We supply joint drives to a large robot maker. We need an AC servo motor with a holding brake and a position encoder to drive one axis of an arm. The arm must not drop when power fails. The motor bolts into an existing joint, and its mounting screws are reached from behind with a long key. Two round cables of 6 mm, one for power and one for signals, leave on one side.

We expect 20,000 a year. Our customer reopens the price every year, so this is a middle-priced product. Wearing and electrical parts should be ordinary trade items where possible, and tooling should pay for itself at this volume.

The maker machines, winds and assembles. It can call on foundries, moulders, press shops, extruders, forges, sheet-metal and powder-metal firms, rubber and spring makers, heat treaters, coaters and electronics assemblers.

| Need | Target or limit |
|---|---|
| Rated output | 400 W: 1.27 N m at 3,000 rpm, continuous |
| Peak torque; top speed | 3.82 N m; 4,500 rpm |
| Drive | 200 V three-phase; 2.8 A rated, 8.5 A peak |
| Shaft load | 245 N across at mid-length of the shaft end, 74 N along |
| Brake | holds 1.3 N m unpowered; play up to 1° each way; lifts on 24 V DC ±10% |
| Feedback | 2,000 pulses a turn, index, three commutation signals; 5 V |
| Joint (fixed) | register 55 H7, 3 mm deep; four M4 threads on a 70 mm circle; clamp for a plain 12 h6 shaft ending 24 mm ahead of the mounting face |
| Room | pocket 66 mm square, 215 mm deep behind the mounting face; rigid cable outlets up to 45 mm from the axis |
| Mass | 2.5 kg |
| Surroundings | 40 °C, dust and water jets, IP55 |

---

**What the numbers ask for**

1. **Loads.** Rated power is 1.27 N m × 314 rad/s = 399 W. The side load acts 12 mm ahead of the mounting face. With bearing centres 12 and 106 mm behind it, the front bearing carries 245 × 118 / 94 = 308 N and the rear one 63 N.

**Leaving the key a way to the mounting screws**

2. **Section.** The M4 screws lie 24.75 mm from both centre lines, so a full square body would bury them. A round body of 62 mm would just clear their heads, but the 4 mm that it leaves round a 54 mm stator has no room for long screws. I choose a cross, 60 mm over its flats: each flat is 40 mm wide, with a channel at each corner. A 7 mm screw head has about 1.2 mm of air in the channel. Four M3 tie screws run just under the flats and clamp the body together from the flange to the brake housing.

3. **Order along the shaft.** Flange, stator, brake, encoder. A brake in front would put its 46 mm housing between the winding and the arm, which is the motor's best heat sink. The encoder goes last, where it can be timed with the motor assembled.

**Torque from a 30 mm bore**

4. **Winding.** Eight poles face twelve teeth, each with its own coil. A full-pitch winding for eight poles needs at least 24 slots. Their pitch at the bore would be 3.9 mm, leaving 1.9 mm of tooth beside a 2 mm slot mouth. Four poles would need fewer slots but double the flux per pole, so the thin yoke would have to double and take the depth from the slots.

5. **Rotor.** Neodymium magnets 3 mm thick sit on a 22.6 mm core under a 0.2 mm glass band, which makes 29.0 mm and leaves a gap of 0.5 mm. Rated torque asks for 1.27 / (2π × 0.0145² × 0.066) = 14.6 kPa of shear at the rotor's surface. Three magnet rows, each turned 5° from the last, reduce cogging.

6. **Current and heat.** Each coil has 140 turns of 0.265 mm wire. Four lie in parallel per phase, so each carries 0.7 A at the rated 2.8 A. A turn is about 0.16 m long and a hot coil has about 9.8 Ω, so the loss is 12 × 0.7² × 9.8 = 58 W. I estimate 1.37 N m at 2.8 A and 3.9 N m at 8.5 A with magnets at 100 °C, and 144 V between lines at 4,500 rpm.

7. **Stator frame.** A cast sleeve would need draft: 0.6° over 67 mm costs 0.7 mm a side. An extrusion in 6063-T6 has none and brings the channels and screw holes with it. It is shrunk at 180 °C onto sheets 0.1 mm larger than its bore. At 125 °C the fit loses 11×10⁻⁶ × 54 × 105 = 0.062 mm, so 0.038 mm remains. A film of epoxy covers sheets stamped a little small.

**Bearings and shaft**

8. A 6202 in front is held both ways and takes the thrust. A shim limits its end play, which guards the encoder's gap. A 6001 behind slides under a wave washer; at 28 mm outside it passes through the stator's bore. The C45 shaft sees 245 × 24 / 331 = 18 MPa in bending at its 15 mm front seat, and 245 × 18.5 / 287 = 15.8 MPa at the circlip groove. A notch factor of 4 makes that 63 MPa; C45 endures about 250.

**Holding the arm when power fails**

9. **Type.** A permanent-magnet brake has little play, but lifts only within a band of current. Between a cold coil at 26.4 V (56 Ω) and one at 120 °C and 21.6 V (78 Ω), current falls from 0.47 to 0.28 A. A spring-applied brake needs only enough current, so I take that.

10. **Torque.** Six springs of 22.6 N, 136 N in all, press an armature onto a friction disc with a mean radius of 18.75 mm. Two faces give 2 × 0.35 × 136 × 0.01875 = 1.8 N m. At a friction of 0.28 it is still 1.4 N m.

11. **Play.** The disc floats on a 20 mm square hub with 0.08 mm of clearance, which gives 0.3° each way. The armature's notches on its 5 mm spacers add 0.2° and the key 0.1°.

12. **Gap.** Ground spacers of 7.0 mm, less a 3.8 mm armature and a 3.0 mm disc, leave 0.2 mm. I estimate a pull of 240 N with the coil hot at 21.6 V, against 136 N of spring.

**Reading the angle**

13. A glass disc with 2,000 lines at 11 mm radius would have a pitch of 0.035 mm. Light spreading by 3° strays 0.031 mm across the 0.6 mm gap and would blur it. With 500 lines the pitch is 0.138 mm, and the sensor divides each by four. Two slots let the encoder base turn 6° each way, to time the commutation tracks.

**Keeping water out and letting cables in**

14. The power cable enters through a block over the seam between rear bracket and brake housing, so its cores can be laid while that joint is open. The signal cable enters through the encoder cover's lid. Each gland squeezes a rubber bush, and a ring crimped inside takes the pull. A lip seal guards the shaft, a foam gasket the cover and an O-ring the lid. The body seams and the block take liquid sealant. A second lip seal keeps brake dust from the encoder.

15. Phases, brake, lamp and encoder end in keyed plugs. The earth core has its own bare pad and lies in a loop, so that it comes taut last.

**Making the pieces**

- Brackets, brake housing, encoder cover, lid and block: die-cast A380, machined only at seats, joints and holes, then painted. The shapes need draft and cored bores.
- Frame: extruded, sawn, bored and turned. A spigot at each end centres its bracket.
- Laminations: stamped from M400-50A and laser-welded in four grooves.
- End insulators, slot wedges, bobbin and encoder base: moulded in glass-filled PBT. Slot liners: extruded PPSU, cut to length.
- Shaft, rotor core, balance rings, disc hub and gland nuts: turned. The shaft's seats are ground.
- Field cup and brake hub: sintered. Armature and brake plate: blanked and ground flat. Friction disc: hot-pressed, broached and faced.
- Tie screws: cold-headed, with rolled threads. Brake spacers: sawn from tube and ground.
- Gasket and label: die-cut. Gland bushes: moulded in FKM. Both circuit boards: FR4.
- Bought: bearings, seals, circlips, magnets, wire, springs to drawing, plugs, glass disc, sensor and lamp. Bearings, circlips, dowels and short screws are standard sizes, which helps in price talks. The friction disc wears but is made to drawing; brake makers must be asked for a trade disc before tooling.

**Assembly and service**

1. Weld the stack, fit insulators and liners, wind, push in the wedges, shrink on the frame, solder the winding board, varnish and bake.
2. Shrink rings and core onto the shaft, glue and band the magnets, balance, and fit the rear bearing.
3. Fit shim, front bearing and circlip in the front bracket. Press in the rotor, then add its circlip and the seal.
4. Lower the stator over the rotor on a guide, with the shaft between centres, because the magnets pull hard.
5. Add the rear bracket, connect phases and earth, then build up the brake.
6. Close the housing and tighten the tie screws. Fit and time the encoder, plug it in, then close cover and glands.

To open the encoder, its gland is loosened and the lid taken off, then the cover's two screws. To reach the brake, the encoder must come off and be timed again, and the cable block and the tie screws that also hold the stator must come out. That buys a short body with one set of screws; whether the customer's service agrees is still to be asked.

**Check against the brief**

| Target | Verdict |
|---|---|
| 400 W continuous at 40 °C | to be tested; the frame may reach 100 to 125 °C |
| 3.82 N m; 4,500 rpm | to be tested; the torque estimate has only 2% in hand; if short, stack and rotor must grow into the 23 mm left in the pocket |
| 200 V, 2.8 and 8.5 A | to be tested with the above |
| 245 N and 74 N on the shaft | met for shaft stress, 63 MPa at the notch against 250; bearing life to be worked out with the thrust, and tested |
| Brake 1.3 N m | 1.8 N m by calculation; friction to be tested |
| Brake play 1° | met when new, 0.6° each way; wear to be tested |
| Lifts at 24 V ±10% | to be tested at 21.6 V, hot |
| Feedback | met by disc and sensor, 500 × 4 = 2,000 pulses with index and commutation; signal quality to be tested |
| Joint sizes | met: 55 h7, 2.5 mm high; 4.5 mm holes on 70 mm; 12 h6, 24 mm out |
| Pocket and outlets | met: 60 mm square with a 1 mm rib on top, 191.6 mm deep, nuts 39.3 mm from the axis, both on top |
| 2.5 kg | estimated at 2.2 kg; to be weighed |
| IP55 | to be tested |
| Price; tooling at 20,000 a year | not costed; tool and piece quotes needed |

Weak spots: the encoder plugs bear 105 °C, so the rear end's temperature needs measuring; above that, plugs and sockets for 125 °C must replace them. At 125 °C the body outgrows the shaft by 11×10⁻⁶ × 160 × 105 = 0.18 mm. With 0.05 mm of end play that exceeds the 0.2 mm that the encoder's gap may stray, so the gap must be set closer when cold. Undersized sheets rely on the epoxy, which bears only 12 kPa at peak torque but must be tested after heat cycles. The hot aluminium body also stretches the tie screws, so their tightening must leave room for that, up to 11×10⁻⁶ × 105 × 206,000 = 238 MPa.

design.py (build123d, millimetres) builds the pieces and their assembly, and ends with product, the parts list, where each made piece names the folder of its shop programs. Its other words: bodies: what moves as one, the first standing still; joins: how the copies of a body hold; joints: a tree, each at 0 in the pose drawn; after: joints that move first; stops: copies that meet at the end of a range; springs: their two ends; cables: drawn only; order: each copy with the way it comes from, and how far; show: about six seconds of the product at work; stands: false if it is held, hung or bolted down; mounted: what a wall, door or bench holds; part_of: the larger machine; in_place: wound, tied or threaded where it sits; carries: the load of its use; yearly: how many are made in a year; spec: the ratings, loads, sizes and flows of such a product; drives: what moves each axis; tools: tool points with their payload; tolerances: datums, sizes and fits that matter, by piece. Part 1 of 2:

FILE: design.py
"""AC servo motor, 60 mm frame, 400 W, with spring-applied holding brake and optical encoder.

Pieces are built about the motor's axis: Z runs from the flange to the rear, Y is up.
In the product the axis lies along X, and X = 0 is the mounting face.
"""

import math

from build123d import *


# Body
FRAME = 60
AXIS_HEIGHT = FRAME / 2
FLAT_HALF = 20  # half the width of each flat side
BAND_EDGE = 22.8  # where the 45 degree band meets the wall of a corner channel
EDGE_R = 0.9
STATOR_AT, REAR_AT, HOUSING_AT, HOUSING_END = 27, 94, 110, 156  # the seams
DRAFT = 0.6
STOCK = 0.5  # on machined faces of the castings
SEAM_BEVEL = 0.5
EDGE_BREAK = 0.3  # round the mounting face and the brake housing's rear face
LEAD_IN = 0.5  # at the mouths of seats and on spigots
ROOM_R = 27.2  # inside the brackets, round the end turns
REGISTER_D, REGISTER_H, REGISTER_PLAY, REGISTER_EDGE = 56, 2, 0.1, 0.3  # a spigot at each end of the frame centres its bracket; the shrink fit takes up most of the play
REGISTER_DEPTH = REGISTER_H + 0.3
TIE = (16, 26.3)  # four tie screws, in a pinwheel
TIE_HOLE, TIE_LENGTH, TIE_TAPPED = 3.6, 130, 7.5  # their threads end blind in the front bracket
TIE_SHANK, TIE_THREAD = 2.7, 12  # the shank stays at the pitch diameter
M3_HEAD, M3_SOCKET = (5.5, 3), (2.5, 1.65)  # ISO 4762
TOP_DOWEL, LOW_DOWEL = (-TIE[0], TIE[1]), (TIE[0], -TIE[1])  # one clocks each seam: the low one behind the stator, the top one at the other two
DOWEL_D, DOWEL_LENGTH, DOWEL_DEPTH, DOWEL_GRIP, DOWEL_LEAD_IN = 3, 10, 6, 0.02, 0.3  # tight in the brackets
FRAME_DOWEL_HOLE, HOUSING_DOWEL_HOLE = 3.1, 3.05
TAP_DRILL = {2: 1.6, 2.5: 2.05, 3: 2.5, 10: 9.25}
M3_CLEAR, M2_CLEAR, M2_SINK = 3.4, 2.2, 4

# Flange
FLANGE_T, FLANGE_CORNER = 5.3, 5
MOUNT_CIRCLE, MOUNT_HOLE = 70, 4.5  # for M4 screws, ISO 273 medium
PILOT_D, PILOT_H = 54.99, 2.5
POCKET_R, BOSS_R, POCKET_FLOOR, RIB_W, RIB_BLEND_R = 25.7, 15.5, 3.5, 3, 2.5

# Front bearing 6202 and lip seal 15 x 26 x 7
FRONT_BEARING, FRONT_BEARING_AT = (15, 35, 11), 6.5
SEAL, SEAL_AT, SEAL_STOP_D = (15, 26, 7), -2, 24
RELIEF_D, RELIEF = 31, 0.5  # the shoulder bears on the outer ring only
SHIM = (28, 34, 0.1)  # on the shoulder, chosen to leave the outer ring under 0.05 of end play
FRONT_SHOULDER_AT = FRONT_BEARING_AT - SHIM[2]
BORE_CLIP_AT = FRONT_BEARING_AT + FRONT_BEARING[2]
BORE_CLIP_D, BORE_CLIP_T = 37, 1.5  # DIN 472
CLIP_PLAY = 0.1  # in each groove
BORE_GROOVE = (BORE_CLIP_AT - CLIP_PLAY, BORE_CLIP_AT + BORE_CLIP_T)  # the circlip bears on its rear flank
FRONT_HUB_R, FRONT_HUB_END, FRONT_RIB_TOP = 20.8, 20.5, 16

# Stator
SHEET, SLOTS, STATOR_BORE = 0.5, 12, 30
STACK = REAR_AT - STATOR_AT
SHEETS = round(STACK / SHEET)
HALF_PITCH = 180 / SLOTS
TOOTH_W, SLOT_MOUTH, SLOT_NECK, SLOT_BOTTOM, SLOT_R = 4, 2, 16.3, 24.5, 0.55
FRAME_BORE, FRAME_STOP_D = 54, 53  # JS7, with a shoulder in front for the stack
FRAME_GROOVE_R, FRAME_GROOVE_AT = 0.75, 26
SHEET_D, WELD_GROOVE_R = FRAME_BORE + 0.1, 0.7  # the frame still grips at its running heat
PEG_CIRCLE_R, PEG_D, PEG_H, PEG_NOTCH = 25.7, 1, 1.5, 1.2
INSULATOR_R, INSULATOR_T, RIM_T, RIM_H, FENCE_H = 26.3, 2.2, 1.4, 6.5, 4.2
LUG_W, LUG_R, LUG_H, LUG_NOTCH = 2.9, 26.9, 1.5, 3  # the front insulator's lug clocks the stack in a notch of the frame
TAB_W, TAB_H, TAB_ANGLES = 3, 1.2, (30, 150, 270)  # they clock the winding board
INSULATOR_GATE_FLAT = 0.4  # on its rim: the gate's stub stays clear of the frame
LINER_T, LINER_R, LINER_LENGTH = 0.5, 0.8, STACK + 4  # a thin-walled profile, whose lips reach under the teeth's tips as far as the slot's mouth
WEDGE_T, WEDGE_W = 0.8, (3.5, 4.1)  # it laps the lips: 2.2 of creepage from coil to iron
WEDGE_FIN, WEDGE_FIN_H = (1.05, 0.85), 6.3  # its fin parts the two phases of a slot
COIL_IN, COIL_OUT, COIL_TOE, COIL_GAP = 17.65, 23.3, (23.9, 1), 1.2  # the gap is the winding needle's lane
RING_BOARD_IN, RING_BOARD_OUT, RING_BOARD_T = 17.6, 26.6, 1
RING_BOARD_AT = REAR_AT + RIM_H
COIL_PAD_R, COIL_PAD_HOLE = 22.8, 0.7
PHASE_PIN_R, PHASE_PITCH, PHASE_PAD_HOLE, PHASE_ANGLE = 19, 5, 1.1, 45
PHASE_SOCKET, PHASE_SOCKET_R = (15, 4.2, 6, 8.5), 19.5  # length, width, height, and height with its plug
TOOTH_ANGLES = [HALF_PITCH * (2 * k + 1) for k in range(SLOTS)]
SLOT_ANGLES = [2 * HALF_PITCH * k for k in range(SLOTS)]

# Rotor: eight poles in three rows, each row turned a third of a cogging period
POLES, ROWS, ROW_SKEW, MAGNET_ARC = 8, 3, 5, 41
CORE_BORE, CORE_D, CORE_LENGTH, MAGNET_T, BAND_T = 16, 22.6, 66, 3, 0.2
CORE_AT = STATOR_AT + (STACK - CORE_LENGTH) / 2
BALANCE_D, BALANCE_T = 28, 3
BALANCE_AT = (CORE_AT - BALANCE_T, CORE_AT + CORE_LENGTH)

# Rear bracket, bearing 6001 and wave washer
REAR_LENGTH = HOUSING_AT - REAR_AT
REAR_BEARING, REAR_BEARING_AT, WAVE_H = (12, 28, 8), 102, 1.4
REAR_WALL, REAR_HUB_R, REAR_HUB_FROM, REAR_HUB_TO, REAR_NOSE_R = 4.5, 16.5, 7, 20, 12.5
SPIGOT_D, SPIGOT_H, SPIGOT_WALL, SPIGOT_GAP, SPIGOT_PLAY = 54, 2.5, 2.5, 14, 0.08
WINDOW_R, WINDOW_ANGLES = (16.7, 24.3), (17, 107)  # for the phase plug and its cores
PAD_W, PAD_H = 9, 1  # raised strip in front of the outlet block
EARTH_R, EARTH_ANGLE, EARTH_PAD_D, EARTH_PAD_H = 20.5, 150, 6.6, 0.5  # the pad is spot-faced and kept bare

# Brake
CUP_AT, CUP_D, CUP_LENGTH, CUP_BORE, CUP_BACK = 117, 53, 23, 12.4, 4.5
CUP_PILOT_D, CUP_PILOT_H, CUP_SLOT = 18, 2, (12.5, 20)
BRAKE_CIRCLE_R = 23.25  # screws, spacers and springs
CUP_SCREW_ANGLES, SPACER_ANGLES, SPRING_ANGLES = (0, 120, 240), (60, 180, 300), range(30, 360, 60)
BAY_ANGLE, BAY_FLOOR, BAY_W, BAY_LENGTH, BAY_CORNER_R = 60, 22, 9, 11, 1.5  # in the cup's rim, for the coil's socket
BRAKE_SOCKET = (6, 3.6, 6, 8)
LEAD_HOLE_AT, LEAD_HOLE_D = 7.5, 3.2  # under that socket
BOBBIN_PLAY, BOBBIN_T, BOBBIN_LENGTH = 0.1, 0.9, 18.2
BOBBIN_GATE_FLAT = 0.45  # on its cheeks, where the slides meet: flash and the gate's stub stay clear of the cup
BRAKE_GAP, ARMATURE_T, FRICTION_T, PLATE_T = 0.2, 3.8, 3, 2.8  # spacers, armature and disc are finished to size, which holds the gap within 0.04
FRICTION_D, FRICTION_IN_D, FRICTION_RECESS, PLATE_BORE = 40.5, 34.5, 0.3, 32
FRICTION_BOSS_D, FRICTION_BOSS_H, FRICTION_CORNER_R = 31, 2.5, 1.5  # the boss lengthens the disc's hold on the hub
SPACER_D, SPACER_BORE, SPACER_LENGTH = 5, 3.2, BRAKE_GAP + ARMATURE_T + FRICTION_T
SPACER_NOTCH, HEAD_NOTCH, CUP_TAPPED = 5.15, 6, 7.5
SPRING_D, SPRING_WIRE, SPRING_COILS, SPRING_FREE = 4, 0.7, 16, 20.7  # 23 N each as fitted: 1.8 N m at a friction of 0.35
SPRING_POCKET_D, SPRING_POCKET = 4.2, 15
SPRING_FITTED = SPRING_POCKET + BRAKE_GAP
POLE_AT = CUP_AT + CUP_LENGTH
ARMATURE_AT = POLE_AT + BRAKE_GAP
FRICTION_AT = ARMATURE_AT + ARMATURE_T
PLATE_AT = POLE_AT + SPACER_LENGTH
HUB_AT, HUB_AF, HUB_LENGTH, HUB_BORE, HUB_CORNER_R, HUB_PLAY = FRICTION_AT + 0.7, 20, 7, 10, 2, 0.08  # the braked shaft rocks 0.6 degrees each way, key and armature included
HUB_LAND, HUB_SINK = 0.15, 0.3  # behind the hub's chamfer, and at the mouth of its bore
KEY_W, KEY_LENGTH, KEY_DEPTH, KEY_RISE = 3, 6, 1.8, 1.4  # DIN 6885
KEY_AT = HUB_AT + HUB_LENGTH / 2

# Brake housing
HOUSING_LENGTH = HOUSING_END - HOUSING_AT
HOUSING_WALL, HOUSING_BORE, HOUSING_BORED = 3.5, 53.5, 41
NOTCH_DEPTH, NOTCH_R = 4.5, 3.2  # for the heads of the tie screws
PLATFORM_D, PLATFORM_H = 41.8, 4.5  # carries the encoder and centres its cover
DUST_SEAL, DUST_SEAL_AT, DUST_STOP_D = (10, 19, 5), 153.5, 17

# Encoder
BASE_AT, BASE_D, BASE_T, BASE_BORE, BASE_PILOT_H, BASE_PLAY = HOUSING_END + PLATFORM_H, 40, 2, 16, 1.5, 0.08
ENCODER_CIRCLE_R, BASE_SCREW_ANGLES, BASE_SWING, BASE_TAPPED = 16.5, (35, 215), 12, 4.5
POSTS, POST_D, POST_PILOT = [(ENCODER_CIRCLE_R, 0), (-ENCODER_CIRCLE_R, 0)], 5, 1.75
PIN_ANGLES, PIN_POST_D, PIN_D, PIN_HOLE = (125, 305), 3.4, 1.5, 1.6  # two pins locate the board
TRACK_R, LAMP_D, LAMP_SEAT, TOWER_H = 11, 3.8, 5, 9  # 500 lines at this radius have a pitch of 0.138
LAMP_PITCH, LAMP_SLOT = 2.54, 1.2
DISC_HUB_AT, DISC_HUB_D, DISC_FLANGE_D, SET_SCREW_AT, SET_SCREW_LENGTH = 163, 15, 16, 167, 4
DISC_HUB_FREE = 0.5  # to the shaft's shoulder, so that the hub slides to a gauge on the posts
DISC_AT, DISC_D, DISC_BORE, DISC_T = 172, 26, 10, 1
SENSOR_W, SENSOR_H, SENSOR_GAP = 5, 0.9, 0.6  # the gap may stray 0.2 each way
BOARD_AT, BOARD_D, BOARD_T = DISC_AT + DISC_T + SENSOR_GAP + SENSOR_H, 39, 1.6
BOARD_HOLE, BOARD_NOTCH_R = 2.4, 3.2
ENCODER_SOCKET, ENCODER_SOCKET_AT = (16, 3, 4.7, 6.2), (0, 7.5)  # Molex Pico-Clasp, upright, 14 ways
LAMP_SOCKET, LAMP_SOCKET_AT = (4, 3, 4.7, 6.2), (0, -14.3)  # the same, 2 ways
SOCKET_WALL, PLUG_DEPTH, PLUG_GRIP = 0.5, 3, 0.04  # of all four sockets

# Encoder cover and lid
GASKET_T, GASKET_GAP, FOOT_R = 1.5, 1, 3  # closed-cell foam; two feet under the ears stop its squeeze at a third
COVER_AT, COVER_END = HOUSING_END, 190
COVER_LENGTH = COVER_END - COVER_AT
COVER_HALF, LOBE_HALF, SHOULDER, NECK, COVER_TOP = 25.8, 10.9, (19.8, 17), (14.2, 21.5), 27
COVER_WALL, COVER_BORE = 2.5, 42
EARS, EAR_R, EAR_T, EAR_TAPPED = [(25.2, 14.5), (-25.2, -14.5)], 3.6, 7, 5.8
LID_AT, LID, LID_SCREW, LID_GLAND = 177.3, (28.5, 27, 4), (10, 10.8), 2.8
LID_WINDOW_D, LID_WINDOW_DEPTH, LID_RING, LID_GROOVE = 17, 9, (18, 1), (1.4, 0.8)

# Cable outlets. The block, its four through holes and the seams of the body are sealed with liquid gasket, which is left undrawn
BLOCK, BLOCK_SEAT, BLOCK_SCREW = (16, 15, 4.7), 29.6, (5.6, 5.1)
BLOCK_RECESS = (BLOCK[0] + 0.4, BLOCK[1] + 0.4, 1.5)
NOZZLE_D, NOZZLE_H, NOZZLE_PLAY, NOZZLE_HOLE_DEPTH = 11, 4, 0.2, 7  # under block and lid
GLAND_THREAD, GLAND_PITCH, GLAND_TAPPED, GLAND_POCKET = 10, 0.75, 4.7, 7  # four turns engage, and bear only the squeeze of the bush
NUT_AF, NUT_HEAD, NUT_SHANK, NUT_STANDS, NUT_BORE = 11, 2.5, 6, 5, 7
BUSH_D, BUSH_H = 9.2, 3.6  # squeezed to 3
THRUST_WASHER = (6.4, 9, 0.5)  # the nut turns on it, not on the rubber
CRIMP_D, CRIMP_H = 7.5, 2  # on each jacket, under the nozzle: it takes the cable's pull
CABLE_D, CABLE_HOLE = 6, 6.5
LABEL, LABEL_AT = (14.5, 28.5, 0.15), 17.8

# Shaft
SHAFT_D, SHAFT_OUT, SHAFT_ROOT_R = 11.995, 24, 0.7  # 12 h6
COLLAR_D, BRAKE_NECK_D, ENCODER_END_D, FLAT_DEPTH, FLAT_LENGTH = 19, 11.5, 8, 0.5, 5
FRONT_CLIP_D, HUB_CLIP_D, SHAFT_CLIP_T = 14.3, 9.6, 1  # DIN 471
CENTRE_D, CENTRE_DEPTH = 3, 2.6

UPRIGHT = (Align.CENTER, Align.CENTER, Align.MIN)
HANGING = (Align.CENTER, Align.CENTER, Align.MAX)


def polar(r, angle):
    return r * math.cos(math.radians(angle)), r * math.sin(math.radians(angle))


def slope(angle):
    return math.tan(math.radians(angle))


def pinwheel(x, y, *rest):
    return [(x, y, *rest), (-y, x, *rest), (-x, -y, *rest), (y, -x, *rest)]


def corners(x, y):
    return [(x, y), (-x, y), (-x, -y), (x, -y)]


def on_brake_circle(angles):
    return [polar(BRAKE_CIRCLE_R, a) for a in angles]


def rearward(z):
    return Plane.XY.offset(z)


def forward(z):
    return Plane((0, 0, z), x_dir=(1, 0, 0), z_dir=(0, 0, -1))


def top_face(y, z):
    """A plane on top of the motor, with its x along the axis."""
    return Plane((0, y, z), x_dir=(0, 0, 1), z_dir=(0, 1, 0))


def outline(points, plane=Plane.XY):
    """A closed outline through (x, y), or (x, y, corner radius)."""
    area = sum(a[0] * b[1] - a[1] * b[0] for a, b in zip(points, points[1:] + points[:1]))
    with BuildSketch(plane) as sketch:
        Polygon(*[p[:2] for p in (points if area > 0 else points[::-1])], align=None)
        for x, y, radius in (p for p in points if len(p) > 2):
            fillet(sketch.vertices().sort_by_distance((x, y, 0))[0], radius)
    return sketch.sketch


def half_section(points):
    """An outline through (radius, z), to be revolved."""
    return outline(points, Plane.XZ)


def ring_section(bore, outside, length, edge):
    a, b = bore / 2, outside / 2
    return half_section([(a + edge, 0), (b - edge, 0), (b, edge), (b, length - edge), (b - edge, length), (a + edge, length), (a, length - edge), (a, edge)])


def drafted(sketch, height, angle, corner=0):
    """The sketch extruded along its normal, with its walls leaning in and its far edges rounded."""
    prisms = []
    for face in sketch.faces():
        with BuildPart() as prism:
            extrude(face, height)
            draft([f for f in prism.faces() if abs(f.normal_at().Z) < 0.5], Plane(face), angle)
            if corner:
                fillet(prism.edges().group_by(Axis(face.center(), face.normal_at()))[-1], corner)
        prisms.append(prism.part)
    return prisms


def body_corners():
    quarter = [(FRAME / 2, FLAT_HALF, EDGE_R), (BAND_EDGE, FLAT_HALF, EDGE_R), (FLAT_HALF, BAND_EDGE, EDGE_R), (FLAT_HALF, FRAME / 2, EDGE_R)]
    return [pinwheel(*p)[k] for k in range(4) for p in quarter]


def body_casting(length):
    """The drafted outside of a middle section, with a bevel at its front seam."""
    with BuildPart() as body:
        add(drafted(outline(body_corners(), rearward(SEAM_BEVEL)), length - SEAM_BEVEL, DRAFT))
        add(drafted(outline(body_corners(), forward(SEAM_BEVEL)), SEAM_BEVEL + STOCK, 35))
    return body.part


def blind_hole(d, depth, drill=None, lead_in=0):
    """A hole down from z = 0. A tapped one runs on at the size of its drill."""
    r, deep = (drill / 2, depth + 1) if drill else (d / 2, depth)
    with BuildPart() as hole:
        revolve(half_section([(0, 0), (r, 0), (r, -deep), (0, -deep - r * slope(20))]), Axis.Z)
        Cylinder(d / 2, depth, align=HANGING)
        if lead_in:
            Cone(d / 2, d / 2 + lead_in, lead_in, align=HANGING)
    return hole.part


def dowel_hole(face, place, d, depth):
    return face.shift_origin((*place, face.origin.Z)).location * blind_hole(d, depth, lead_in=DOWEL_LEAD_IN)


def register(z, way):
    """A bracket's seat for the frame's spigot, which goes from the joint face at z toward way (1 or -1)."""
    r, floor = REGISTER_D / 2, z + way * REGISTER_DEPTH
    return [(r + REGISTER_EDGE, z), (r, z + way * REGISTER_EDGE), (r, floor), (0, floor), (0, z)]


def outlet_cuts(z):
    """The block's seat, the hole for its nozzle and its four tapped holes, centred on the seam at z."""
    with BuildPart() as cuts:
        with BuildSketch(top_face(BLOCK_SEAT, z)):
            RectangleRounded(*BLOCK_RECESS)
        extrude(amount=2 * PAD_H)
        with Locations(top_face(BLOCK_SEAT, z)):
            Cylinder((NOZZLE_D + NOZZLE_PLAY) / 2, NOZZLE_HOLE_DEPTH, align=HANGING)
            with Locations(*corners(*BLOCK_SCREW)):
                Cylinder(1, 5, align=HANGING)
    return cuts.part


# ---------------------------------------------------------------- brackets and housing


def front_bracket_casting():
    half, end, floor = FRAME / 2, STATOR_AT + STOCK, FRONT_BEARING_AT
    face, pilot = -PILOT_H - STOCK, PILOT_D / 2 + STOCK
    seal, stop, seat = SEAL[1] / 2 - STOCK, SEAL_STOP_D / 2 - STOCK, FRONT_BEARING[1] / 2 - STOCK
    flange = [pinwheel(*p)[k] for k in range(4) for p in ((half, half - FLANGE_CORNER, EDGE_R), (half - FLANGE_CORNER, half, EDGE_R))]
    with BuildPart() as casting:
        add(drafted(outline(flange, forward(FLANGE_T)), FLANGE_T - EDGE_BREAK, 1.5))
        add(drafted(casting.faces().sort_by(Axis.Z)[0], EDGE_BREAK + STOCK, 40))
        add(drafted(outline(body_corners(), rearward(FLANGE_T)), end - FLANGE_T, DRAFT))
        revolve(half_section([(0, face), (pilot - 0.1, face), (pilot, 0), (0, 0)]), Axis.Z)
        # Four pockets between the diagonal ribs
        with BuildSketch(rearward(face), mode=Mode.PRIVATE) as pockets:
            Circle(POCKET_R)
            Circle(BOSS_R, mode=Mode.SUBTRACT)
            for angle in (45, -45):
                Rectangle(FRAME, RIB_W, rotation=angle, mode=Mode.SUBTRACT)
            fillet(pockets.vertices(), RIB_BLEND_R)
        add(drafted(pockets.sketch, POCKET_FLOOR - face, 3, 0.8), mode=Mode.SUBTRACT)
        # Room for the end turns, round the bearing hub
        room = [(FRONT_HUB_R + 0.5, floor, 1.2), (ROOM_R - 0.7, floor, 1.2), (ROOM_R, end), (0, end), (0, FRONT_HUB_END), (FRONT_HUB_R, FRONT_HUB_END, 0.8)]
        revolve(half_section(room), Axis.Z, mode=Mode.SUBTRACT)
        with BuildSketch(rearward(floor - 0.5), mode=Mode.PRIVATE) as ribs:
            with PolarLocations((FRONT_HUB_R + ROOM_R) / 2, 8):
                Rectangle(ROOM_R - FRONT_HUB_R + 2, 2.6)
        add(drafted(ribs.sketch, FRONT_RIB_TOP - floor + 0.5, 2))
        # Cored bores
        core = [(0, face), (seal + 0.15, face), (seal - 0.2, FLANGE_T - 0.8, 0.8), (stop, FLANGE_T - 0.8), (stop - 0.05, FLANGE_T), (stop, floor + STOCK), (seat - 0.3, floor + STOCK, 0.8), (seat + 0.15, FRONT_HUB_END), (0, FRONT_HUB_END)]
        revolve(half_section(core), Axis.Z, mode=Mode.SUBTRACT)
    return casting.part


def make_front_bracket():
    pilot, seal, seat, stop = PILOT_D / 2, SEAL[1] / 2, FRONT_BEARING[1] / 2, SEAL_AT + SEAL[2]
    with BuildPart() as bracket:
        add(front_bracket_casting())
        split(bisect_by=forward(STATOR_AT))
        turned = [(FRAME, 0), (pilot, 0), (pilot, 0.3 - PILOT_H), (pilot - 0.3, -PILOT_H), (seal + LEAD_IN, -PILOT_H), (seal, LEAD_IN - PILOT_H), (seal, stop), (SEAL_STOP_D / 2, stop),
                  (SEAL_STOP_D / 2, FRONT_BEARING_AT - RELIEF), (RELIEF_D / 2, FRONT_BEARING_AT - RELIEF), (RELIEF_D / 2, FRONT_SHOULDER_AT), (seat, FRONT_SHOULDER_AT),
                  (seat, BORE_GROOVE[0]), (BORE_CLIP_D / 2, BORE_GROOVE[0]), (BORE_CLIP_D / 2, BORE_GROOVE[1]), (seat, BORE_GROOVE[1]), (seat, FRONT_HUB_END - LEAD_IN), (seat + LEAD_IN, FRONT_HUB_END),
                  (0, FRONT_HUB_END), (0, -2 * PILOT_H), (FRAME, -2 * PILOT_H)]
        revolve(half_section(turned), Axis.Z, mode=Mode.SUBTRACT)
        revolve(half_section(register(STATOR_AT, -1)), Axis.Z, mode=Mode.SUBTRACT)
        with PolarLocations(MOUNT_CIRCLE / 2, 4, 45):
            Hole(MOUNT_HOLE / 2)
        with Locations(*pinwheel(*TIE, STATOR_AT)):
            add(blind_hole(3, TIE_TAPPED, TAP_DRILL[3]), mode=Mode.SUBTRACT)
        add(dowel_hole(rearward(STATOR_AT), TOP_DOWEL, DOWEL_D - DOWEL_GRIP, DOWEL_DEPTH + 1), mode=Mode.SUBTRACT)
    return bracket.part


EARTH = polar(EARTH_R, EARTH_ANGLE)


def rear_bracket_casting():
    wall, face, end = REAR_LENGTH - REAR_WALL, REAR_LENGTH + STOCK, CUP_AT - REAR_AT + STOCK
    spigot, seat, floor = SPIGOT_D / 2, REAR_BEARING[1] / 2 - STOCK, REAR_BEARING_AT + REAR_BEARING[2] + WAVE_H - REAR_AT - STOCK
    with BuildPart() as casting:
        add(body_casting(face))
        with BuildSketch(rearward(SEAM_BEVEL), mode=Mode.PRIVATE) as pad:
            with Locations((0, FRAME / 2)):
                RectangleRounded(PAD_W, 2 * PAD_H, 0.5)
        add(drafted(pad.sketch, REAR_LENGTH - BLOCK[0] / 2 - SEAM_BEVEL, DRAFT))
        # Room for the end turns and the winding board
        room = [(0, -STOCK), (ROOM_R, -STOCK), (ROOM_R - 0.4, wall, 0.8), (REAR_HUB_R + 0.2, wall, 0.8), (REAR_HUB_R, REAR_HUB_FROM, 0.5), (0, REAR_HUB_FROM)]
        revolve(half_section(room), Axis.Z, mode=Mode.SUBTRACT)
        # Behind the wall: hub, spigot (open at the top), the brake's three bosses and the earth pad
        revolve(half_section([(0, REAR_LENGTH), (spigot - SPIGOT_WALL, REAR_LENGTH), (spigot - SPIGOT_WALL, face), (0, face)]), Axis.Z, mode=Mode.SUBTRACT)
        with BuildSketch(rearward(REAR_LENGTH), mode=Mode.PRIVATE) as lip:
            Circle(spigot + STOCK)
            Circle(spigot - SPIGOT_WALL + 0.05, mode=Mode.SUBTRACT)
            Rectangle(SPIGOT_GAP, FRAME, align=(Align.CENTER, Align.MIN), mode=Mode.SUBTRACT)
            fillet(lip.vertices(), 0.6)
        add(drafted(lip.sketch, SPIGOT_H, 3))
        hub = [(REAR_HUB_R, REAR_LENGTH), (REAR_HUB_R - 0.2, REAR_HUB_TO, 1), (REAR_NOSE_R + 0.2, REAR_HUB_TO, 0.8), (REAR_NOSE_R, end)]
        revolve(half_section([(0, REAR_LENGTH), *hub, (0, end)]), Axis.Z)
        with BuildSketch(rearward(REAR_LENGTH), mode=Mode.PRIVATE) as bosses:
            with Locations(*on_brake_circle(CUP_SCREW_ANGLES)):
                Circle(3.6)
        add(drafted(bosses.sketch, end - REAR_LENGTH, 3))
        with Locations((*EARTH, REAR_LENGTH)):
            Cone(EARTH_PAD_D / 2, EARTH_PAD_D / 2 - 0.1, EARTH_PAD_H + STOCK, align=UPRIGHT)
        with BuildSketch(forward(face), mode=Mode.PRIVATE) as window:
            Circle(WINDOW_R[1])
            Circle(WINDOW_R[0], mode=Mode.SUBTRACT)
            add(outline([(0, 0), *[polar(FRAME, -a) for a in WINDOW_ANGLES]]), mode=Mode.INTERSECT)
            fillet(window.vertices(), 1.5)
        add(drafted(window.sketch, face - wall + 0.5, 3), mode=Mode.SUBTRACT)
        pilot = CUP_PILOT_D / 2 - STOCK
        revolve(half_section([(0, REAR_HUB_FROM), (seat + 0.15, REAR_HUB_FROM), (seat - 0.2, floor, 0.8), (pilot - 0.1, floor), (pilot + 0.1, end), (0, end)]), Axis.Z, mode=Mode.SUBTRACT)
    return casting.part


def make_rear_bracket():
    end, tip, floor = CUP_AT - REAR_AT, REAR_LENGTH + SPIGOT_H, REAR_BEARING_AT + REAR_BEARING[2] + WAVE_H - REAR_AT
    spigot, seat, pilot = (SPIGOT_D - SPIGOT_PLAY) / 2, REAR_BEARING[1] / 2, CUP_PILOT_D / 2
    with BuildPart() as bracket:
        add(rear_bracket_casting())
        split(bisect_by=rearward(0))
        turned = [(FRAME, REAR_LENGTH), (spigot, REAR_LENGTH), (spigot, tip - LEAD_IN), (spigot - LEAD_IN, tip), (spigot - LEAD_IN, end), (pilot + 0.3, end), (pilot, end - 0.3), (pilot, floor), (seat, floor),
                  (seat, REAR_HUB_FROM + LEAD_IN), (seat + LEAD_IN, REAR_HUB_FROM), (0, REAR_HUB_FROM), (0, end + 2), (FRAME, end + 2)]
        revolve(half_section(turned), Axis.Z, mode=Mode.SUBTRACT)
        revolve(half_section(register(0, 1)), Axis.Z, mode=Mode.SUBTRACT)
        add(outlet_cuts(REAR_LENGTH), mode=Mode.SUBTRACT)
        with Locations((*EARTH, REAR_LENGTH + EARTH_PAD_H)):
            Cylinder(EARTH_PAD_D / 2, 2 * STOCK, align=UPRIGHT, mode=Mode.SUBTRACT)
        with Locations(*pinwheel(*TIE)):
            Hole(TIE_HOLE / 2)
        with Locations(*on_brake_circle(CUP_SCREW_ANGLES), EARTH):
            Hole(1.5)
        for face, place in ((forward(0), LOW_DOWEL), (rearward(REAR_LENGTH), TOP_DOWEL)):
            add(dowel_hole(face, place, DOWEL_D - DOWEL_GRIP, DOWEL_DEPTH + 1), mode=Mode.SUBTRACT)
    return bracket.part


def brake_housing_casting():
    wall, top = HOUSING_LENGTH - HOUSING_WALL, HOUSING_LENGTH + PLATFORM_H
    mouth, platform, seal, stop = HOUSING_BORE / 2 - 0.3, PLATFORM_D / 2 + STOCK, DUST_SEAL[1] / 2 - STOCK, DUST_STOP_D / 2
    with BuildPart() as casting:
        add(body_casting(HOUSING_LENGTH + STOCK))
        # Platform, with its cored underside and two screw bosses
        revolve(half_section([(0, wall), (platform + 0.1, wall), (platform - 0.1, top + STOCK), (0, top + STOCK)]), Axis.Z)
        revolve(half_section([(0, -STOCK), (mouth, -STOCK), (mouth - wall * slope(1), wall, 1.5), (0, wall)]), Axis.Z, mode=Mode.SUBTRACT)
        with BuildSketch(rearward(wall), mode=Mode.PRIVATE) as hollows:
            Circle(PLATFORM_D / 2 - 2.6)
            Circle(DUST_SEAL[1] / 2 + 2.5, mode=Mode.SUBTRACT)
            Rectangle(FRAME, 6, rotation=BASE_SCREW_ANGLES[0], mode=Mode.SUBTRACT)
            fillet(hollows.vertices(), 1.5)
        add(drafted(hollows.sketch, top - wall - 3, 4, 0.8), mode=Mode.SUBTRACT)
        revolve(half_section([(0, wall), (stop - 0.2, wall), (seal + 0.15, top + STOCK), (0, top + STOCK)]), Axis.Z, mode=Mode.SUBTRACT)
    return casting.part


HOUSING_BORES = [(SPIGOT_D / 2, 0.3), (SPIGOT_D / 2, SPIGOT_H + 0.5), (HOUSING_BORE / 2, SPIGOT_H + 1), (HOUSING_BORE / 2, HOUSING_BORED)]


def make_brake_housing():
    top, floor = HOUSING_LENGTH + PLATFORM_H, DUST_SEAL_AT - HOUSING_AT
    platform, seal, stop = PLATFORM_D / 2, DUST_SEAL[1] / 2, DUST_STOP_D / 2
    with BuildPart() as housing:
        add(brake_housing_casting())
        split(bisect_by=rearward(0))
        turned = [(FRAME, HOUSING_LENGTH), (platform, HOUSING_LENGTH), (platform, top - LEAD_IN), (platform - LEAD_IN, top), (seal + LEAD_IN, top), (seal, top - LEAD_IN), (seal, floor),
                  (stop, floor), (stop, HOUSING_BORED), (0, HOUSING_BORED), (0, top + 2), (FRAME, top + 2)]
        revolve(half_section(turned), Axis.Z, mode=Mode.SUBTRACT)
        revolve(half_section([(0, 0), (SPIGOT_D / 2 + 0.3, 0), *HOUSING_BORES, (0, HOUSING_BORED)]), Axis.Z, mode=Mode.SUBTRACT)
        add(dowel_hole(forward(0), TOP_DOWEL, HOUSING_DOWEL_HOLE, DOWEL_DEPTH), mode=Mode.SUBTRACT)
        # Corner notches for the heads of the tie screws
        with BuildSketch(rearward(HOUSING_LENGTH - NOTCH_DEPTH)):
            with PolarLocations(0, 4):
                with Locations((TIE[0] - NOTCH_R, TIE[1] - NOTCH_R)):
                    RectangleRounded(4 * NOTCH_R, 4 * NOTCH_R, NOTCH_R, align=(Align.MIN, Align.MIN))
        extrude(amount=NOTCH_DEPTH, mode=Mode.SUBTRACT)
        chamfer(housing.faces().filter_by_position(Axis.Z, HOUSING_LENGTH - 0.01, HOUSING_LENGTH + 0.01)[0].outer_wire().edges(), EDGE_BREAK)
        with Locations(*pinwheel(*TIE)):
            Hole(TIE_HOLE / 2)
        add(outlet_cuts(0), mode=Mode.SUBTRACT)
        with Locations(*[(*polar(ENCODER_CIRCLE_R, a), top) for a in BASE_SCREW_ANGLES]):
            add(blind_hole(2.5, BASE_TAPPED, TAP_DRILL[2.5]), mode=Mode.SUBTRACT)
        with Locations(*[(x, y, HOUSING_LENGTH) for x, y in EARS]):
            add(blind_hole(3, EAR_TAPPED, TAP_DRILL[3]), mode=Mode.SUBTRACT)
    return housing.part


TIE_HEAD = [(TIE_SHANK / 2, -0.2), (TIE_SHANK / 2 + 0.2, 0), (M3_HEAD[0] / 2, 0), (M3_HEAD[0] / 2, M3_HEAD[1] - 0.3), (M3_HEAD[0] / 2 - 0.3, M3_HEAD[1]), (0, M3_HEAD[1])]


def make_tie_screw():
    run_out = TIE_THREAD - TIE_LENGTH
    with BuildPart() as screw:
        revolve(half_section([(0, -TIE_LENGTH), (1.5, -TIE_LENGTH), (1.5, run_out), (TIE_SHANK / 2, run_out), *TIE_HEAD]), Axis.Z)
        with BuildSketch(forward(M3_HEAD[1])):
            RegularPolygon(M3_SOCKET[0] / 2, 6, major_radius=False)
        extrude(amount=M3_SOCKET[1], mode=Mode.SUBTRACT)
    return screw.part


# ---------------------------------------------------------------- stator


def slot_half_width(r):
    """Half a slot's width, r from the axis along its middle."""
    return r * slope(HALF_PITCH) - TOOTH_W / 2 / math.cos(math.radians(HALF_PITCH))


def slot_corners():
    side = [(STATOR_BORE / 2 - 1, SLOT_MOUTH / 2), (SLOT_NECK, SLOT_MOUTH / 2), (SLOT_NECK, slot_half_width(SLOT_NECK), 0.25), (SLOT_BOTTOM, slot_half_width(SLOT_BOTTOM), SLOT_R)]
    return [(x, -y, *r) for x, y, *r in side] + side[::-1]


def slots_and_bore(bore):
    with BuildSketch() as sketch:
        Circle(bore / 2)
        slot = outline(slot_corners())
        with PolarLocations(0, SLOTS):
            add(slot)
    return sketch.sketch


def frame_profile():
    with BuildSketch() as profile:
        add(outline(body_corners()))
        with Locations(*pinwheel(-FLAT_HALF, FRAME_GROOVE_AT)):
            Circle(FRAME_GROOVE_R, mode=Mode.SUBTRACT)
        with Locations(*pinwheel(*TIE)):
            Circle(TIE_HOLE / 2, mode=Mode.SUBTRACT)
    return profile.sketch


def frame_spigot(z, way):
    """From its tip to the joint face at z; it stands out toward way (1 or -1)."""
    r, tip = (REGISTER_D - REGISTER_PLAY) / 2, z + way * REGISTER_H
    return [(r - REGISTER_EDGE, tip), (r, tip - way * REGISTER_EDGE), (r, z)]


def make_stator_frame():
    bore, stop, end = FRAME_BORE / 2, FRAME_STOP_D / 2, STACK + REGISTER_H
    with BuildPart() as frame:
        extrude(frame_profile(), STACK)
        revolve(half_section([(0, -REGISTER_H), *frame_spigot(0, -1), *frame_spigot(STACK, 1)[::-1], (0, end)]), Axis.Z)
        revolve(half_section([(0, -REGISTER_H), (stop, -REGISTER_H), (stop, 0), (bore, 0), (bore, end - REGISTER_EDGE), (bore + REGISTER_EDGE, end), (0, end)]), Axis.Z, mode=Mode.SUBTRACT)
        with Locations((0, bore, 0)):
            Box(LUG_NOTCH, 2 * LUG_NOTCH, REGISTER_H, align=HANGING, mode=Mode.SUBTRACT)
        for face, place in ((forward(0), TOP_DOWEL), (rearward(STACK), LOW_DOWEL)):
            add(dowel_hole(face, place, FRAME_DOWEL_HOLE, DOWEL_DEPTH), mode=Mode.SUBTRACT)
    return frame.part


def lamination_outline():
    with BuildSketch() as sketch:
        Circle(SHEET_D / 2)
        with PolarLocations(SHEET_D / 2, 4, HALF_PITCH):
            Circle(WELD_GROOVE_R, mode=Mode.SUBTRACT)
        with PolarLocations(PEG_CIRCLE_R + 1, 4, 45):
            SlotCenterToCenter(2, PEG_NOTCH, mode=Mode.SUBTRACT)  # for the insulators' pegs
    return sketch.sketch


def make_lamination():
    with BuildPart() as lamination:
        extrude(lamination_outline(), SHEET)
        extrude(slots_and_bore(STATOR_BORE), SHEET, mode=Mode.SUBTRACT)
    return lamination.part


def make_end_insulator():
    rim, fence = INSULATOR_R - RIM_T, STATOR_BORE / 2 + 0.2
    with BuildPart() as insulator:
        revolve(half_section([(0, 0), (INSULATOR_R, 0), (INSULATOR_R - 0.12, RIM_H), (rim + 0.1, RIM_H), (rim, INSULATOR_T, 0.4), (0, INSULATOR_T)]), Axis.Z)
        # A fence at each tooth's tip keeps the end turns out of the bore
        revolve(half_section([(0, INSULATOR_T), (SLOT_NECK, INSULATOR_T), (SLOT_NECK - 0.08, FENCE_H), (0, FENCE_H)]), Axis.Z)
        extrude(slots_and_bore(2 * fence - 0.2), FENCE_H, mode=Mode.SUBTRACT)
        revolve(half_section([(0, 0), (fence - 0.05, 0), (fence + 0.05, FENCE_H), (0, FENCE_H)]), Axis.Z, mode=Mode.SUBTRACT)
        with BuildSketch(rearward(RIM_H), mode=Mode.PRIVATE) as tabs:
            with PolarLocations(INSULATOR_R - RIM_T / 2, len(TAB_ANGLES), TAB_ANGLES[0]):
                Rectangle(RIM_T - 0.5, TAB_W)
        add(drafted(tabs.sketch, TAB_H, 2))
        with BuildSketch(mode=Mode.PRIVATE) as lug:
            with Locations((0, INSULATOR_R)):
                Rectangle(LUG_W, RIM_T)
            Circle(LUG_R, mode=Mode.INTERSECT)
        add(drafted(lug.sketch, LUG_H, 3))
        with PolarLocations(PEG_CIRCLE_R, 4, 45):
            Cone(PEG_D / 2 - 0.1, PEG_D / 2, PEG_H, align=HANGING)
        split(bisect_by=Plane((INSULATOR_R - INSULATOR_GATE_FLAT, 0, 0), z_dir=(1, 0, slope(DRAFT))), keep=Keep.BOTTOM)
    return insulator.part


def make_slot_liner():
    inset = LINER_T / math.cos(math.radians(HALF_PITCH))
    outside = [(x, slot_half_width(x), LINER_R) for x in (SLOT_BOTTOM, SLOT_NECK)]
    inside = [(x, slot_half_width(x) - inset, LINER_R - LINER_T) for x in (SLOT_NECK + LINER_T, SLOT_BOTTOM - LINER_T)]
    side = [*outside, (SLOT_NECK, SLOT_MOUTH / 2), (SLOT_NECK + LINER_T, SLOT_MOUTH / 2), *inside]
    with BuildPart() as liner:
        extrude(outline(side + [(x, -y, *r) for x, y, *r in side[::-1]]), LINER_LENGTH)
    return liner.part


def make_slot_wedge():
    """A tee that lies along Y, with its fin up and tapered ends."""
    head = [(0, WEDGE_W[0], LINER_LENGTH - 1), (WEDGE_T, WEDGE_W[1], LINER_LENGTH)]
    fin = [(WEDGE_T, WEDGE_FIN[0], LINER_LENGTH), (WEDGE_T + WEDGE_FIN_H, WEDGE_FIN[1], LINER_LENGTH - 1)]
    with BuildPart() as wedge:
        for sections in (head, fin):
            for z, width, length in sections:
                with BuildSketch(rearward(z)):
                    Rectangle(width, length)
            loft(ruled=True)
        fillet([e for e in wedge.edges().filter_by(Axis.Y) if abs(e.center().Z - WEDGE_T) < 0.01 and abs(e.center().X) < WEDGE_FIN[0]], 0.3)
    return wedge.part


def make_stator_coil():
    """The room that 140 turns take round one tooth, which points along X."""
    inside = (TOOTH_W + 2 * LINER_T, STACK + 2 * INSULATOR_T)
    taken = (inside[0] + COIL_GAP / math.cos(math.radians(HALF_PITCH))) / 2
    with BuildPart() as coil:
        for r, build in [*[(r, r * slope(HALF_PITCH) - taken) for r in (COIL_IN, COIL_OUT)], COIL_TOE]:
            with BuildSketch(Plane.YZ.offset(r)):
                RectangleRounded(inside[0] + 2 * build, inside[1] + 2 * build, build + 0.3)
        loft(ruled=True)
        with BuildSketch(Plane.YZ):
            RectangleRounded(*inside, 0.3)
        extrude(amount=SLOT_BOTTOM, mode=Mode.SUBTRACT)
    return coil.part


def coil_pad_angles(tooth):
    return tooth - HALF_PITCH / 2, tooth + HALF_PITCH / 2


def beside(r, angle, side):
    """The place that lies side counter-clockwise of the radius r at an angle."""
    (x, y), (u, v) = polar(r, angle), polar(side, angle + 90)
    return x + u, y + v


PHASE_PINS = [beside(PHASE_PIN_R, PHASE_ANGLE, k * PHASE_PITCH) for k in (-1, 0, 1)]


def winding_board_outline():
    with BuildSketch() as sketch:
        Circle(RING_BOARD_OUT)
        Circle(RING_BOARD_IN, mode=Mode.SUBTRACT)
        with PolarLocations(INSULATOR_R, len(TAB_ANGLES), TAB_ANGLES[0]):
            RectangleRounded(2 * RIM_T + 0.2, TAB_W + 0.3, 0.5, mode=Mode.SUBTRACT)
    return sketch.sketch


def make_winding_board():
    with BuildPart() as board:
        extrude(winding_board_outline(), RING_BOARD_T)
        with Locations(*[polar(COIL_PAD_R, a) for tooth in TOOTH_ANGLES for a in coil_pad_angles(tooth)]):
            Hole(COIL_PAD_HOLE / 2)
        with Locations(*PHASE_PINS):
            Hole(PHASE_PAD_HOLE / 2)
    return board.part


# ---------------------------------------------------------------- rotor

# Radii of the shaft's fits
SEAL_LAND_R = SEAL[0] / 2 - 0.015
FRONT_SEAT_R = FRONT_BEARING[0] / 2 + 0.003  # k5
CORE_SEAT_R = (CORE_BORE + 0.045) / 2
REAR_SEAT_R = REAR_BEARING[0] / 2 + 0.003  # k5
HUB_SEAT_R = HUB_BORE / 2 - 0.01
END_SEAT_R = ENCODER_END_D / 2 - 0.01
CORE_SEAT_END = BALANCE_AT[1] + BALANCE_T
REAR_SEAT_END = REAR_BEARING_AT + REAR_BEARING[2] + 0.5
END_SEAT_AT = DISC_HUB_AT - DISC_HUB_FREE
SHAFT_GROOVES = [(FRONT_CLIP_D, FRONT_BEARING_AT - SHAFT_CLIP_T - CLIP_PLAY), (HUB_CLIP_D, HUB_AT + HUB_LENGTH)]
SHAFT_FRONT = [(SHAFT_D / 2 - LEAD_IN, -SHAFT_OUT), (SHAFT_D / 2, LEAD_IN - SHAFT_OUT), (SHAFT_D / 2, -PILOT_H), (SEAL_LAND_R - 0.7, -PILOT_H), (SEAL_LAND_R, 1.6 - PILOT_H), (SEAL_LAND_R, FRONT_BEARING_AT - 0.5),
               (FRONT_SEAT_R, FRONT_BEARING_AT - 0.5), (FRONT_SEAT_R, BORE_CLIP_AT), (COLLAR_D / 2, BORE_CLIP_AT)]
SHAFT_REAR = [(COLLAR_D / 2, BALANCE_AT[0]), (CORE_SEAT_R, BALANCE_AT[0]), (CORE_SEAT_R, CORE_SEAT_END), (CORE_SEAT_R - 0.3, CORE_SEAT_END + 1), (CORE_SEAT_R - 0.3, REAR_BEARING_AT),
              (REAR_SEAT_R, REAR_BEARING_AT), (REAR_SEAT_R, REAR_SEAT_END), (BRAKE_NECK_D / 2, REAR_SEAT_END + 1), (BRAKE_NECK_D / 2, HUB_AT), (HUB_SEAT_R, HUB_AT),
              (HUB_SEAT_R, END_SEAT_AT - 1), (HUB_SEAT_R - 0.4, END_SEAT_AT), (END_SEAT_R, END_SEAT_AT), (END_SEAT_R, DISC_AT - LEAD_IN), (END_SEAT_R - LEAD_IN, DISC_AT)]


def make_shaft():
    centres = [(CENTRE_D / 2, DISC_AT), (0, DISC_AT - CENTRE_DEPTH), (0, CENTRE_DEPTH - SHAFT_OUT), (CENTRE_D / 2, -SHAFT_OUT)]
    with BuildPart() as shaft:
        revolve(half_section(SHAFT_FRONT + SHAFT_REAR + centres), Axis.Z)
        fillet([e for e in shaft.edges().filter_by_position(Axis.Z, -PILOT_H, -PILOT_H).filter_by(GeomType.CIRCLE) if e.radius < SHAFT_D / 2 + 0.1], SHAFT_ROOT_R)
        for d, z in SHAFT_GROOVES:
            end = z + SHAFT_CLIP_T + CLIP_PLAY
            revolve(half_section([(d / 2, z), (COLLAR_D, z), (COLLAR_D, end), (d / 2, end)]), Axis.Z, mode=Mode.SUBTRACT)
        with BuildSketch(top_face(HUB_BORE / 2 - KEY_DEPTH, KEY_AT)):
            SlotOverall(KEY_LENGTH, KEY_W)
        extrude(amount=KEY_W, mode=Mode.SUBTRACT)
        with Locations(top_face(ENCODER_END_D / 2 - FLAT_DEPTH, SET_SCREW_AT)):
            Box(FLAT_LENGTH, ENCODER_END_D, 1, align=UPRIGHT, mode=Mode.SUBTRACT)
    return shaft.part


def make_rotor_core():
    with BuildPart() as core:
        revolve(ring_section(CORE_BORE, CORE_D, CORE_LENGTH, LEAD_IN), Axis.Z)
    return core.part


def make_balance_ring():
    with BuildPart() as ring:
        revolve(ring_section(CORE_BORE, BALANCE_D, BALANCE_T, 0.3), Axis.Z)
    return ring.part


def make_magnet():
    with BuildPart() as magnet:
        with BuildSketch(Plane.XZ):
            with Locations((CORE_D / 2, 0)):
                Rectangle(MAGNET_T, CORE_LENGTH / ROWS - 0.1, align=(Align.MIN, Align.CENTER))
        revolve(axis=Axis.Z, revolution_arc=MAGNET_ARC)
    return magnet.part


def make_rotor_band():
    with BuildPart() as band:
        Cylinder(CORE_D / 2 + MAGNET_T + BAND_T, CORE_LENGTH, align=UPRIGHT)
        Hole(CORE_D / 2 + MAGNET_T)
    return band.part


# ---------------------------------------------------------------- brake


def field_cup_compact(stock=0):
    """The cup as it is sintered, with stock on its poles and round its pilot."""
    pilot, poles = CUP_PILOT_D / 2 - 0.02 + stock, CUP_LENGTH + stock
    section = [(CUP_BORE / 2, -CUP_PILOT_H), (pilot, -CUP_PILOT_H), (pilot, -stock), (CUP_D / 2, -stock), (CUP_D / 2, poles), (CUP_SLOT[1], poles), (CUP_SLOT[1], CUP_BACK), (CUP_SLOT[0], CUP_BACK), (CUP_SLOT[0], poles), (CUP_BORE / 2, poles)]
    with BuildPart() as compact:
        revolve(half_section(section), Axis.Z)
    return compact.part


def make_field_cup():
    pilot = CUP_PILOT_D / 2 - 0.02
    with BuildPart() as cup:
        add(field_cup_compact())
        chamfer([e for e in cup.edges().group_by(Axis.Z)[0] if e.radius > pilot - 0.1], 0.3)
        with Locations(*on_brake_circle(CUP_SCREW_ANGLES)):
            Hole(M3_CLEAR / 2)
        bay = Plane((*polar(BAY_FLOOR, BAY_ANGLE), 0), x_dir=(0, 0, 1), z_dir=(*polar(1, BAY_ANGLE), 0))
        with BuildSketch(bay):
            RectangleRounded(2 * BAY_LENGTH, BAY_W, BAY_CORNER_R)
        extrude(amount=CUP_D / 2 - BAY_FLOOR, mode=Mode.SUBTRACT)
        with Locations(bay.location * Pos(LEAD_HOLE_AT, 0)):
            Hole(LEAD_HOLE_D / 2, BAY_FLOOR - CUP_SLOT[1] + 1)
        with Locations(rearward(CUP_LENGTH)):
            with Locations(*on_brake_circle(SPRING_ANGLES)):
                Hole(SPRING_POCKET_D / 2, SPRING_POCKET)
            with Locations(*on_brake_circle(SPACER_ANGLES)):
                add(blind_hole(3, CUP_TAPPED, TAP_DRILL[3]), mode=Mode.SUBTRACT)
    return cup.part


def bobbin_room(outside):
    """The winding's section between the bobbin's drafted cheeks."""
    barrel = CUP_SLOT[0] + BOBBIN_PLAY + BOBBIN_T + 0.1
    cheek = BOBBIN_T + 0.3 - (outside - barrel) * slope(2.5)
    return [(outside, cheek), (barrel, BOBBIN_T + 0.3, 0.4), (barrel, BOBBIN_LENGTH - BOBBIN_T - 0.3, 0.4), (outside, BOBBIN_LENGTH - cheek)]

def make_bobbin():
    bore, rim = CUP_SLOT[0] + BOBBIN_PLAY, CUP_SLOT[1] - BOBBIN_PLAY
    with BuildPart() as bobbin:
        revolve(half_section([(rim, 0), *bobbin_room(rim), (rim, BOBBIN_LENGTH), (bore + 0.1, BOBBIN_LENGTH), (bore, BOBBIN_LENGTH / 2), (bore + 0.1, 0)]), Axis.Z)
        with BuildSketch():
            with Locations((0, rim)):
                SlotCenterToCenter(4, LEAD_HOLE_D, rotation=90)
        extrude(amount=2 * BOBBIN_T, mode=Mode.SUBTRACT)
        Box(2 * (rim - BOBBIN_GATE_FLAT), CUP_D, BOBBIN_LENGTH, align=UPRIGHT, mode=Mode.INTERSECT)
    return bobbin.part


def make_brake_coil():
    with BuildPart() as coil:
        revolve(half_section(bobbin_room(CUP_SLOT[1] - 0.3)), Axis.Z)
    return coil.part


def armature_outline():
    """A disc with open notches for the heads of the cup's screws and for the spacers, which take its torque."""
    with BuildSketch() as sketch:
        Circle(CUP_D / 2)
        for angles, width in ((CUP_SCREW_ANGLES, HEAD_NOTCH), (SPACER_ANGLES, SPACER_NOTCH)):
            with PolarLocations(BRAKE_CIRCLE_R + 3, len(angles), angles[0]):
                SlotCenterToCenter(6, width, mode=Mode.SUBTRACT)
        fillet([v for v in sketch.vertices() if math.hypot(v.X, v.Y) > CUP_D / 2 - 0.01], 1)
    return sketch.sketch


def make_armature():
    with BuildPart() as armature:
        extrude(armature_outline(), ARMATURE_T)
        Hole(CUP_BORE / 2)
    return armature.part


def make_brake_plate():
    with BuildPart() as plate:
        Cylinder(CUP_D / 2, PLATE_T, align=UPRIGHT)
        Hole(PLATE_BORE / 2)
        with Locations(*on_brake_circle(SPACER_ANGLES)):
            Hole(M3_CLEAR / 2)
    return plate.part


def make_brake_spacer():
    with BuildPart() as spacer:
        Cylinder(SPACER_D / 2, SPACER_LENGTH, align=UPRIGHT)
        Hole(SPACER_BORE / 2)
    return spacer.part


def make_brake_spring():
    with BuildPart() as spring:
        Cylinder(SPRING_D / 2, SPRING_FITTED, align=UPRIGHT)
        Hole(SPRING_D / 2 - SPRING_WIRE)
    return spring.part


def make_friction_disc(stock=0):
    rim, inner, low, high = FRICTION_D / 2, FRICTION_IN_D / 2, FRICTION_RECESS, FRICTION_T - FRICTION_RECESS
    boss, top, hole = FRICTION_BOSS_D / 2, FRICTION_T + FRICTION_BOSS_H, HUB_AF + HUB_PLAY
    with BuildPart() as disc:
        revolve(half_section([(0, low), (inner - low, low), (inner + stock, -stock), (rim, -stock), (rim - 0.06, FRICTION_T + stock), (inner + stock, FRICTION_T + stock), (inner - low, high),
                              (boss, high, 0.5), (boss - 0.1, top), (0, top)]), Axis.Z)
        with BuildSketch():
            RectangleRounded(hole - 2 * stock, hole - 2 * stock, FRICTION_CORNER_R)
        extrude(amount=top, taper=-1 if stock else 0, mode=Mode.SUBTRACT)
        with BuildSketch(rearward(low)):
            RectangleRounded(hole + 2 * LEAD_IN, hole + 2 * LEAD_IN, FRICTION_CORNER_R + LEAD_IN + stock)
        extrude(amount=LEAD_IN + stock, taper=45, mode=Mode.SUBTRACT)
    return disc.part


def brake_hub_compact(bore):
    """The hub as it is pressed, with a chamfer that leads the friction disc on."""
    with BuildPart() as compact:
        with BuildSketch():
            RectangleRounded(HUB_AF, HUB_AF, HUB_CORNER_R)
        extrude(amount=HUB_LENGTH - LEAD_IN)
        with BuildSketch(rearward(HUB_LENGTH - LEAD_IN)):
            RectangleRounded(HUB_AF - 2 * HUB_LAND, HUB_AF - 2 * HUB_LAND, HUB_CORNER_R - HUB_LAND)
        extrude(amount=LEAD_IN, taper=45)
        with BuildSketch():
            Circle(bore / 2)
            Rectangle(KEY_W + 0.02, HUB_BORE / 2 + KEY_RISE, align=(Align.CENTER, Align.MIN))
        extrude(amount=HUB_LENGTH, mode=Mode.SUBTRACT)
    return compact.part


def make_brake_hub():
    with BuildPart() as hub:
        add(brake_hub_compact(HUB_BORE))
        Cone(HUB_BORE / 2 + HUB_SINK, HUB_BORE / 2, HUB_SINK, align=UPRIGHT, mode=Mode.SUBTRACT)
    return hub.part


# ---------------------------------------------------------------- encoder


BOARD_PINS = [polar(ENCODER_CIRCLE_R, a) for a in PIN_ANGLES]


def make_encoder_base():
    post, pilot, rim, bore = BOARD_AT - BASE_AT, (DUST_SEAL[1] - BASE_PLAY) / 2, BASE_D / 2, BASE_BORE / 2
    with BuildPart() as base:
        revolve(half_section([(bore, -BASE_PILOT_H), (pilot - 0.3, -BASE_PILOT_H), (pilot, 0.3 - BASE_PILOT_H), (pilot, 0), (rim, 0), (rim - 0.05, BASE_T), (bore + 0.05, BASE_T), (bore - 0.05, 0)]), Axis.Z)
        # Posts for the board, cored from both ends, each with a rib to either side
        with BuildSketch(rearward(BASE_T), mode=Mode.PRIVATE) as ribs:
            with Locations(*POSTS):
                Rectangle(1.3, 9)
        add(drafted(ribs.sketch, post / 2, 1))
        with Locations(*POSTS):
            with Locations((0, 0, BASE_T)):
                Cone(POST_D / 2 + 0.15, POST_D / 2 - 0.1, post - BASE_T, align=UPRIGHT)
            with Locations((0, 0, post)):
                Cone(POST_PILOT / 2 - 0.07, POST_PILOT / 2, 6.5, align=HANGING, mode=Mode.SUBTRACT)
            Cone(1.3, 1.15, post - 8, align=UPRIGHT, mode=Mode.SUBTRACT)
        with Locations(*[(*p, BASE_T) for p in BOARD_PINS]):
            Cone(PIN_POST_D / 2, PIN_POST_D / 2 - 0.25, post - BASE_T, align=UPRIGHT)
            with Locations((0, 0, post - BASE_T)):
                Cylinder(PIN_D / 2, BOARD_T, align=UPRIGHT)
            with Locations((0, 0, post - BASE_T + BOARD_T)):
                Cone(PIN_D / 2, PIN_D / 2 - 0.3, 0.5, align=UPRIGHT)
        # The lamp's tower: its flange sits on two ledges, and both legs leave by the slot between them
        with Locations((0, -TRACK_R, BASE_T)):
            Cone(2.9, 2.8, TOWER_H - BASE_T, align=UPRIGHT)
        with Locations((0, -TRACK_R, LAMP_SEAT)):
            Cone(LAMP_D / 2 + 0.03, LAMP_D / 2 + 0.08, TOWER_H - LAMP_SEAT, align=UPRIGHT, mode=Mode.SUBTRACT)
        with BuildSketch(forward(TOWER_H), mode=Mode.PRIVATE) as slot:
            with Locations((0, TRACK_R - LAMP_PITCH / 2 + 2)):
                SlotCenterToCenter(4, LAMP_SLOT, rotation=90)
        add(drafted(slot.sketch, TOWER_H - BASE_T, 1), mode=Mode.SUBTRACT)
        # Slots, for the last 6 degrees each way in timing the commutation tracks
        with BuildSketch():
            for angle in BASE_SCREW_ANGLES:
                with BuildLine(mode=Mode.PRIVATE) as path:
                    CenterArc((0, 0), ENCODER_CIRCLE_R, angle - BASE_SWING / 2, BASE_SWING)
                SlotArc(path.edges()[0], 2.8)
        extrude(amount=BASE_T, mode=Mode.SUBTRACT)
    return base.part


DISC_SEAT = DISC_AT - DISC_HUB_AT
DISC_HUB_OUTSIDE = [(DISC_HUB_D / 2 - 0.3, 0), (DISC_HUB_D / 2, 0.3), (DISC_HUB_D / 2, DISC_SEAT - 1.5), (DISC_FLANGE_D / 2, DISC_SEAT - 1.5), (DISC_FLANGE_D / 2, DISC_SEAT), (DISC_BORE / 2 - 0.05, DISC_SEAT), (DISC_BORE / 2 - 0.05, DISC_SEAT + DISC_T)]


def make_disc_hub():
    bore = ENCODER_END_D / 2
    with BuildPart() as hub:
        revolve(half_section([(bore, 0.3), (bore + 0.3, 0), *DISC_HUB_OUTSIDE, (bore, DISC_SEAT + DISC_T)]), Axis.Z)
        with Locations(top_face(0, SET_SCREW_AT - DISC_HUB_AT)):
            Cylinder(1.5, DISC_HUB_D, align=UPRIGHT, mode=Mode.SUBTRACT)
    return hub.part


def encoder_board_outline():
    with BuildSketch() as sketch:
        Circle(BOARD_D / 2)
        with PolarLocations(ENCODER_CIRCLE_R + 2, 2, BASE_SCREW_ANGLES[0]):
            SlotCenterToCenter(4, 2 * BOARD_NOTCH_R, mode=Mode.SUBTRACT)  # a driver reaches the base's screws
    return sketch.sketch


def make_encoder_board():
    with BuildPart() as board:
        extrude(encoder_board_outline(), BOARD_T)
        with Locations(*POSTS):
            Hole(BOARD_HOLE / 2)
        with Locations(*BOARD_PINS):
            Hole(PIN_HOLE / 2)
    return board.part
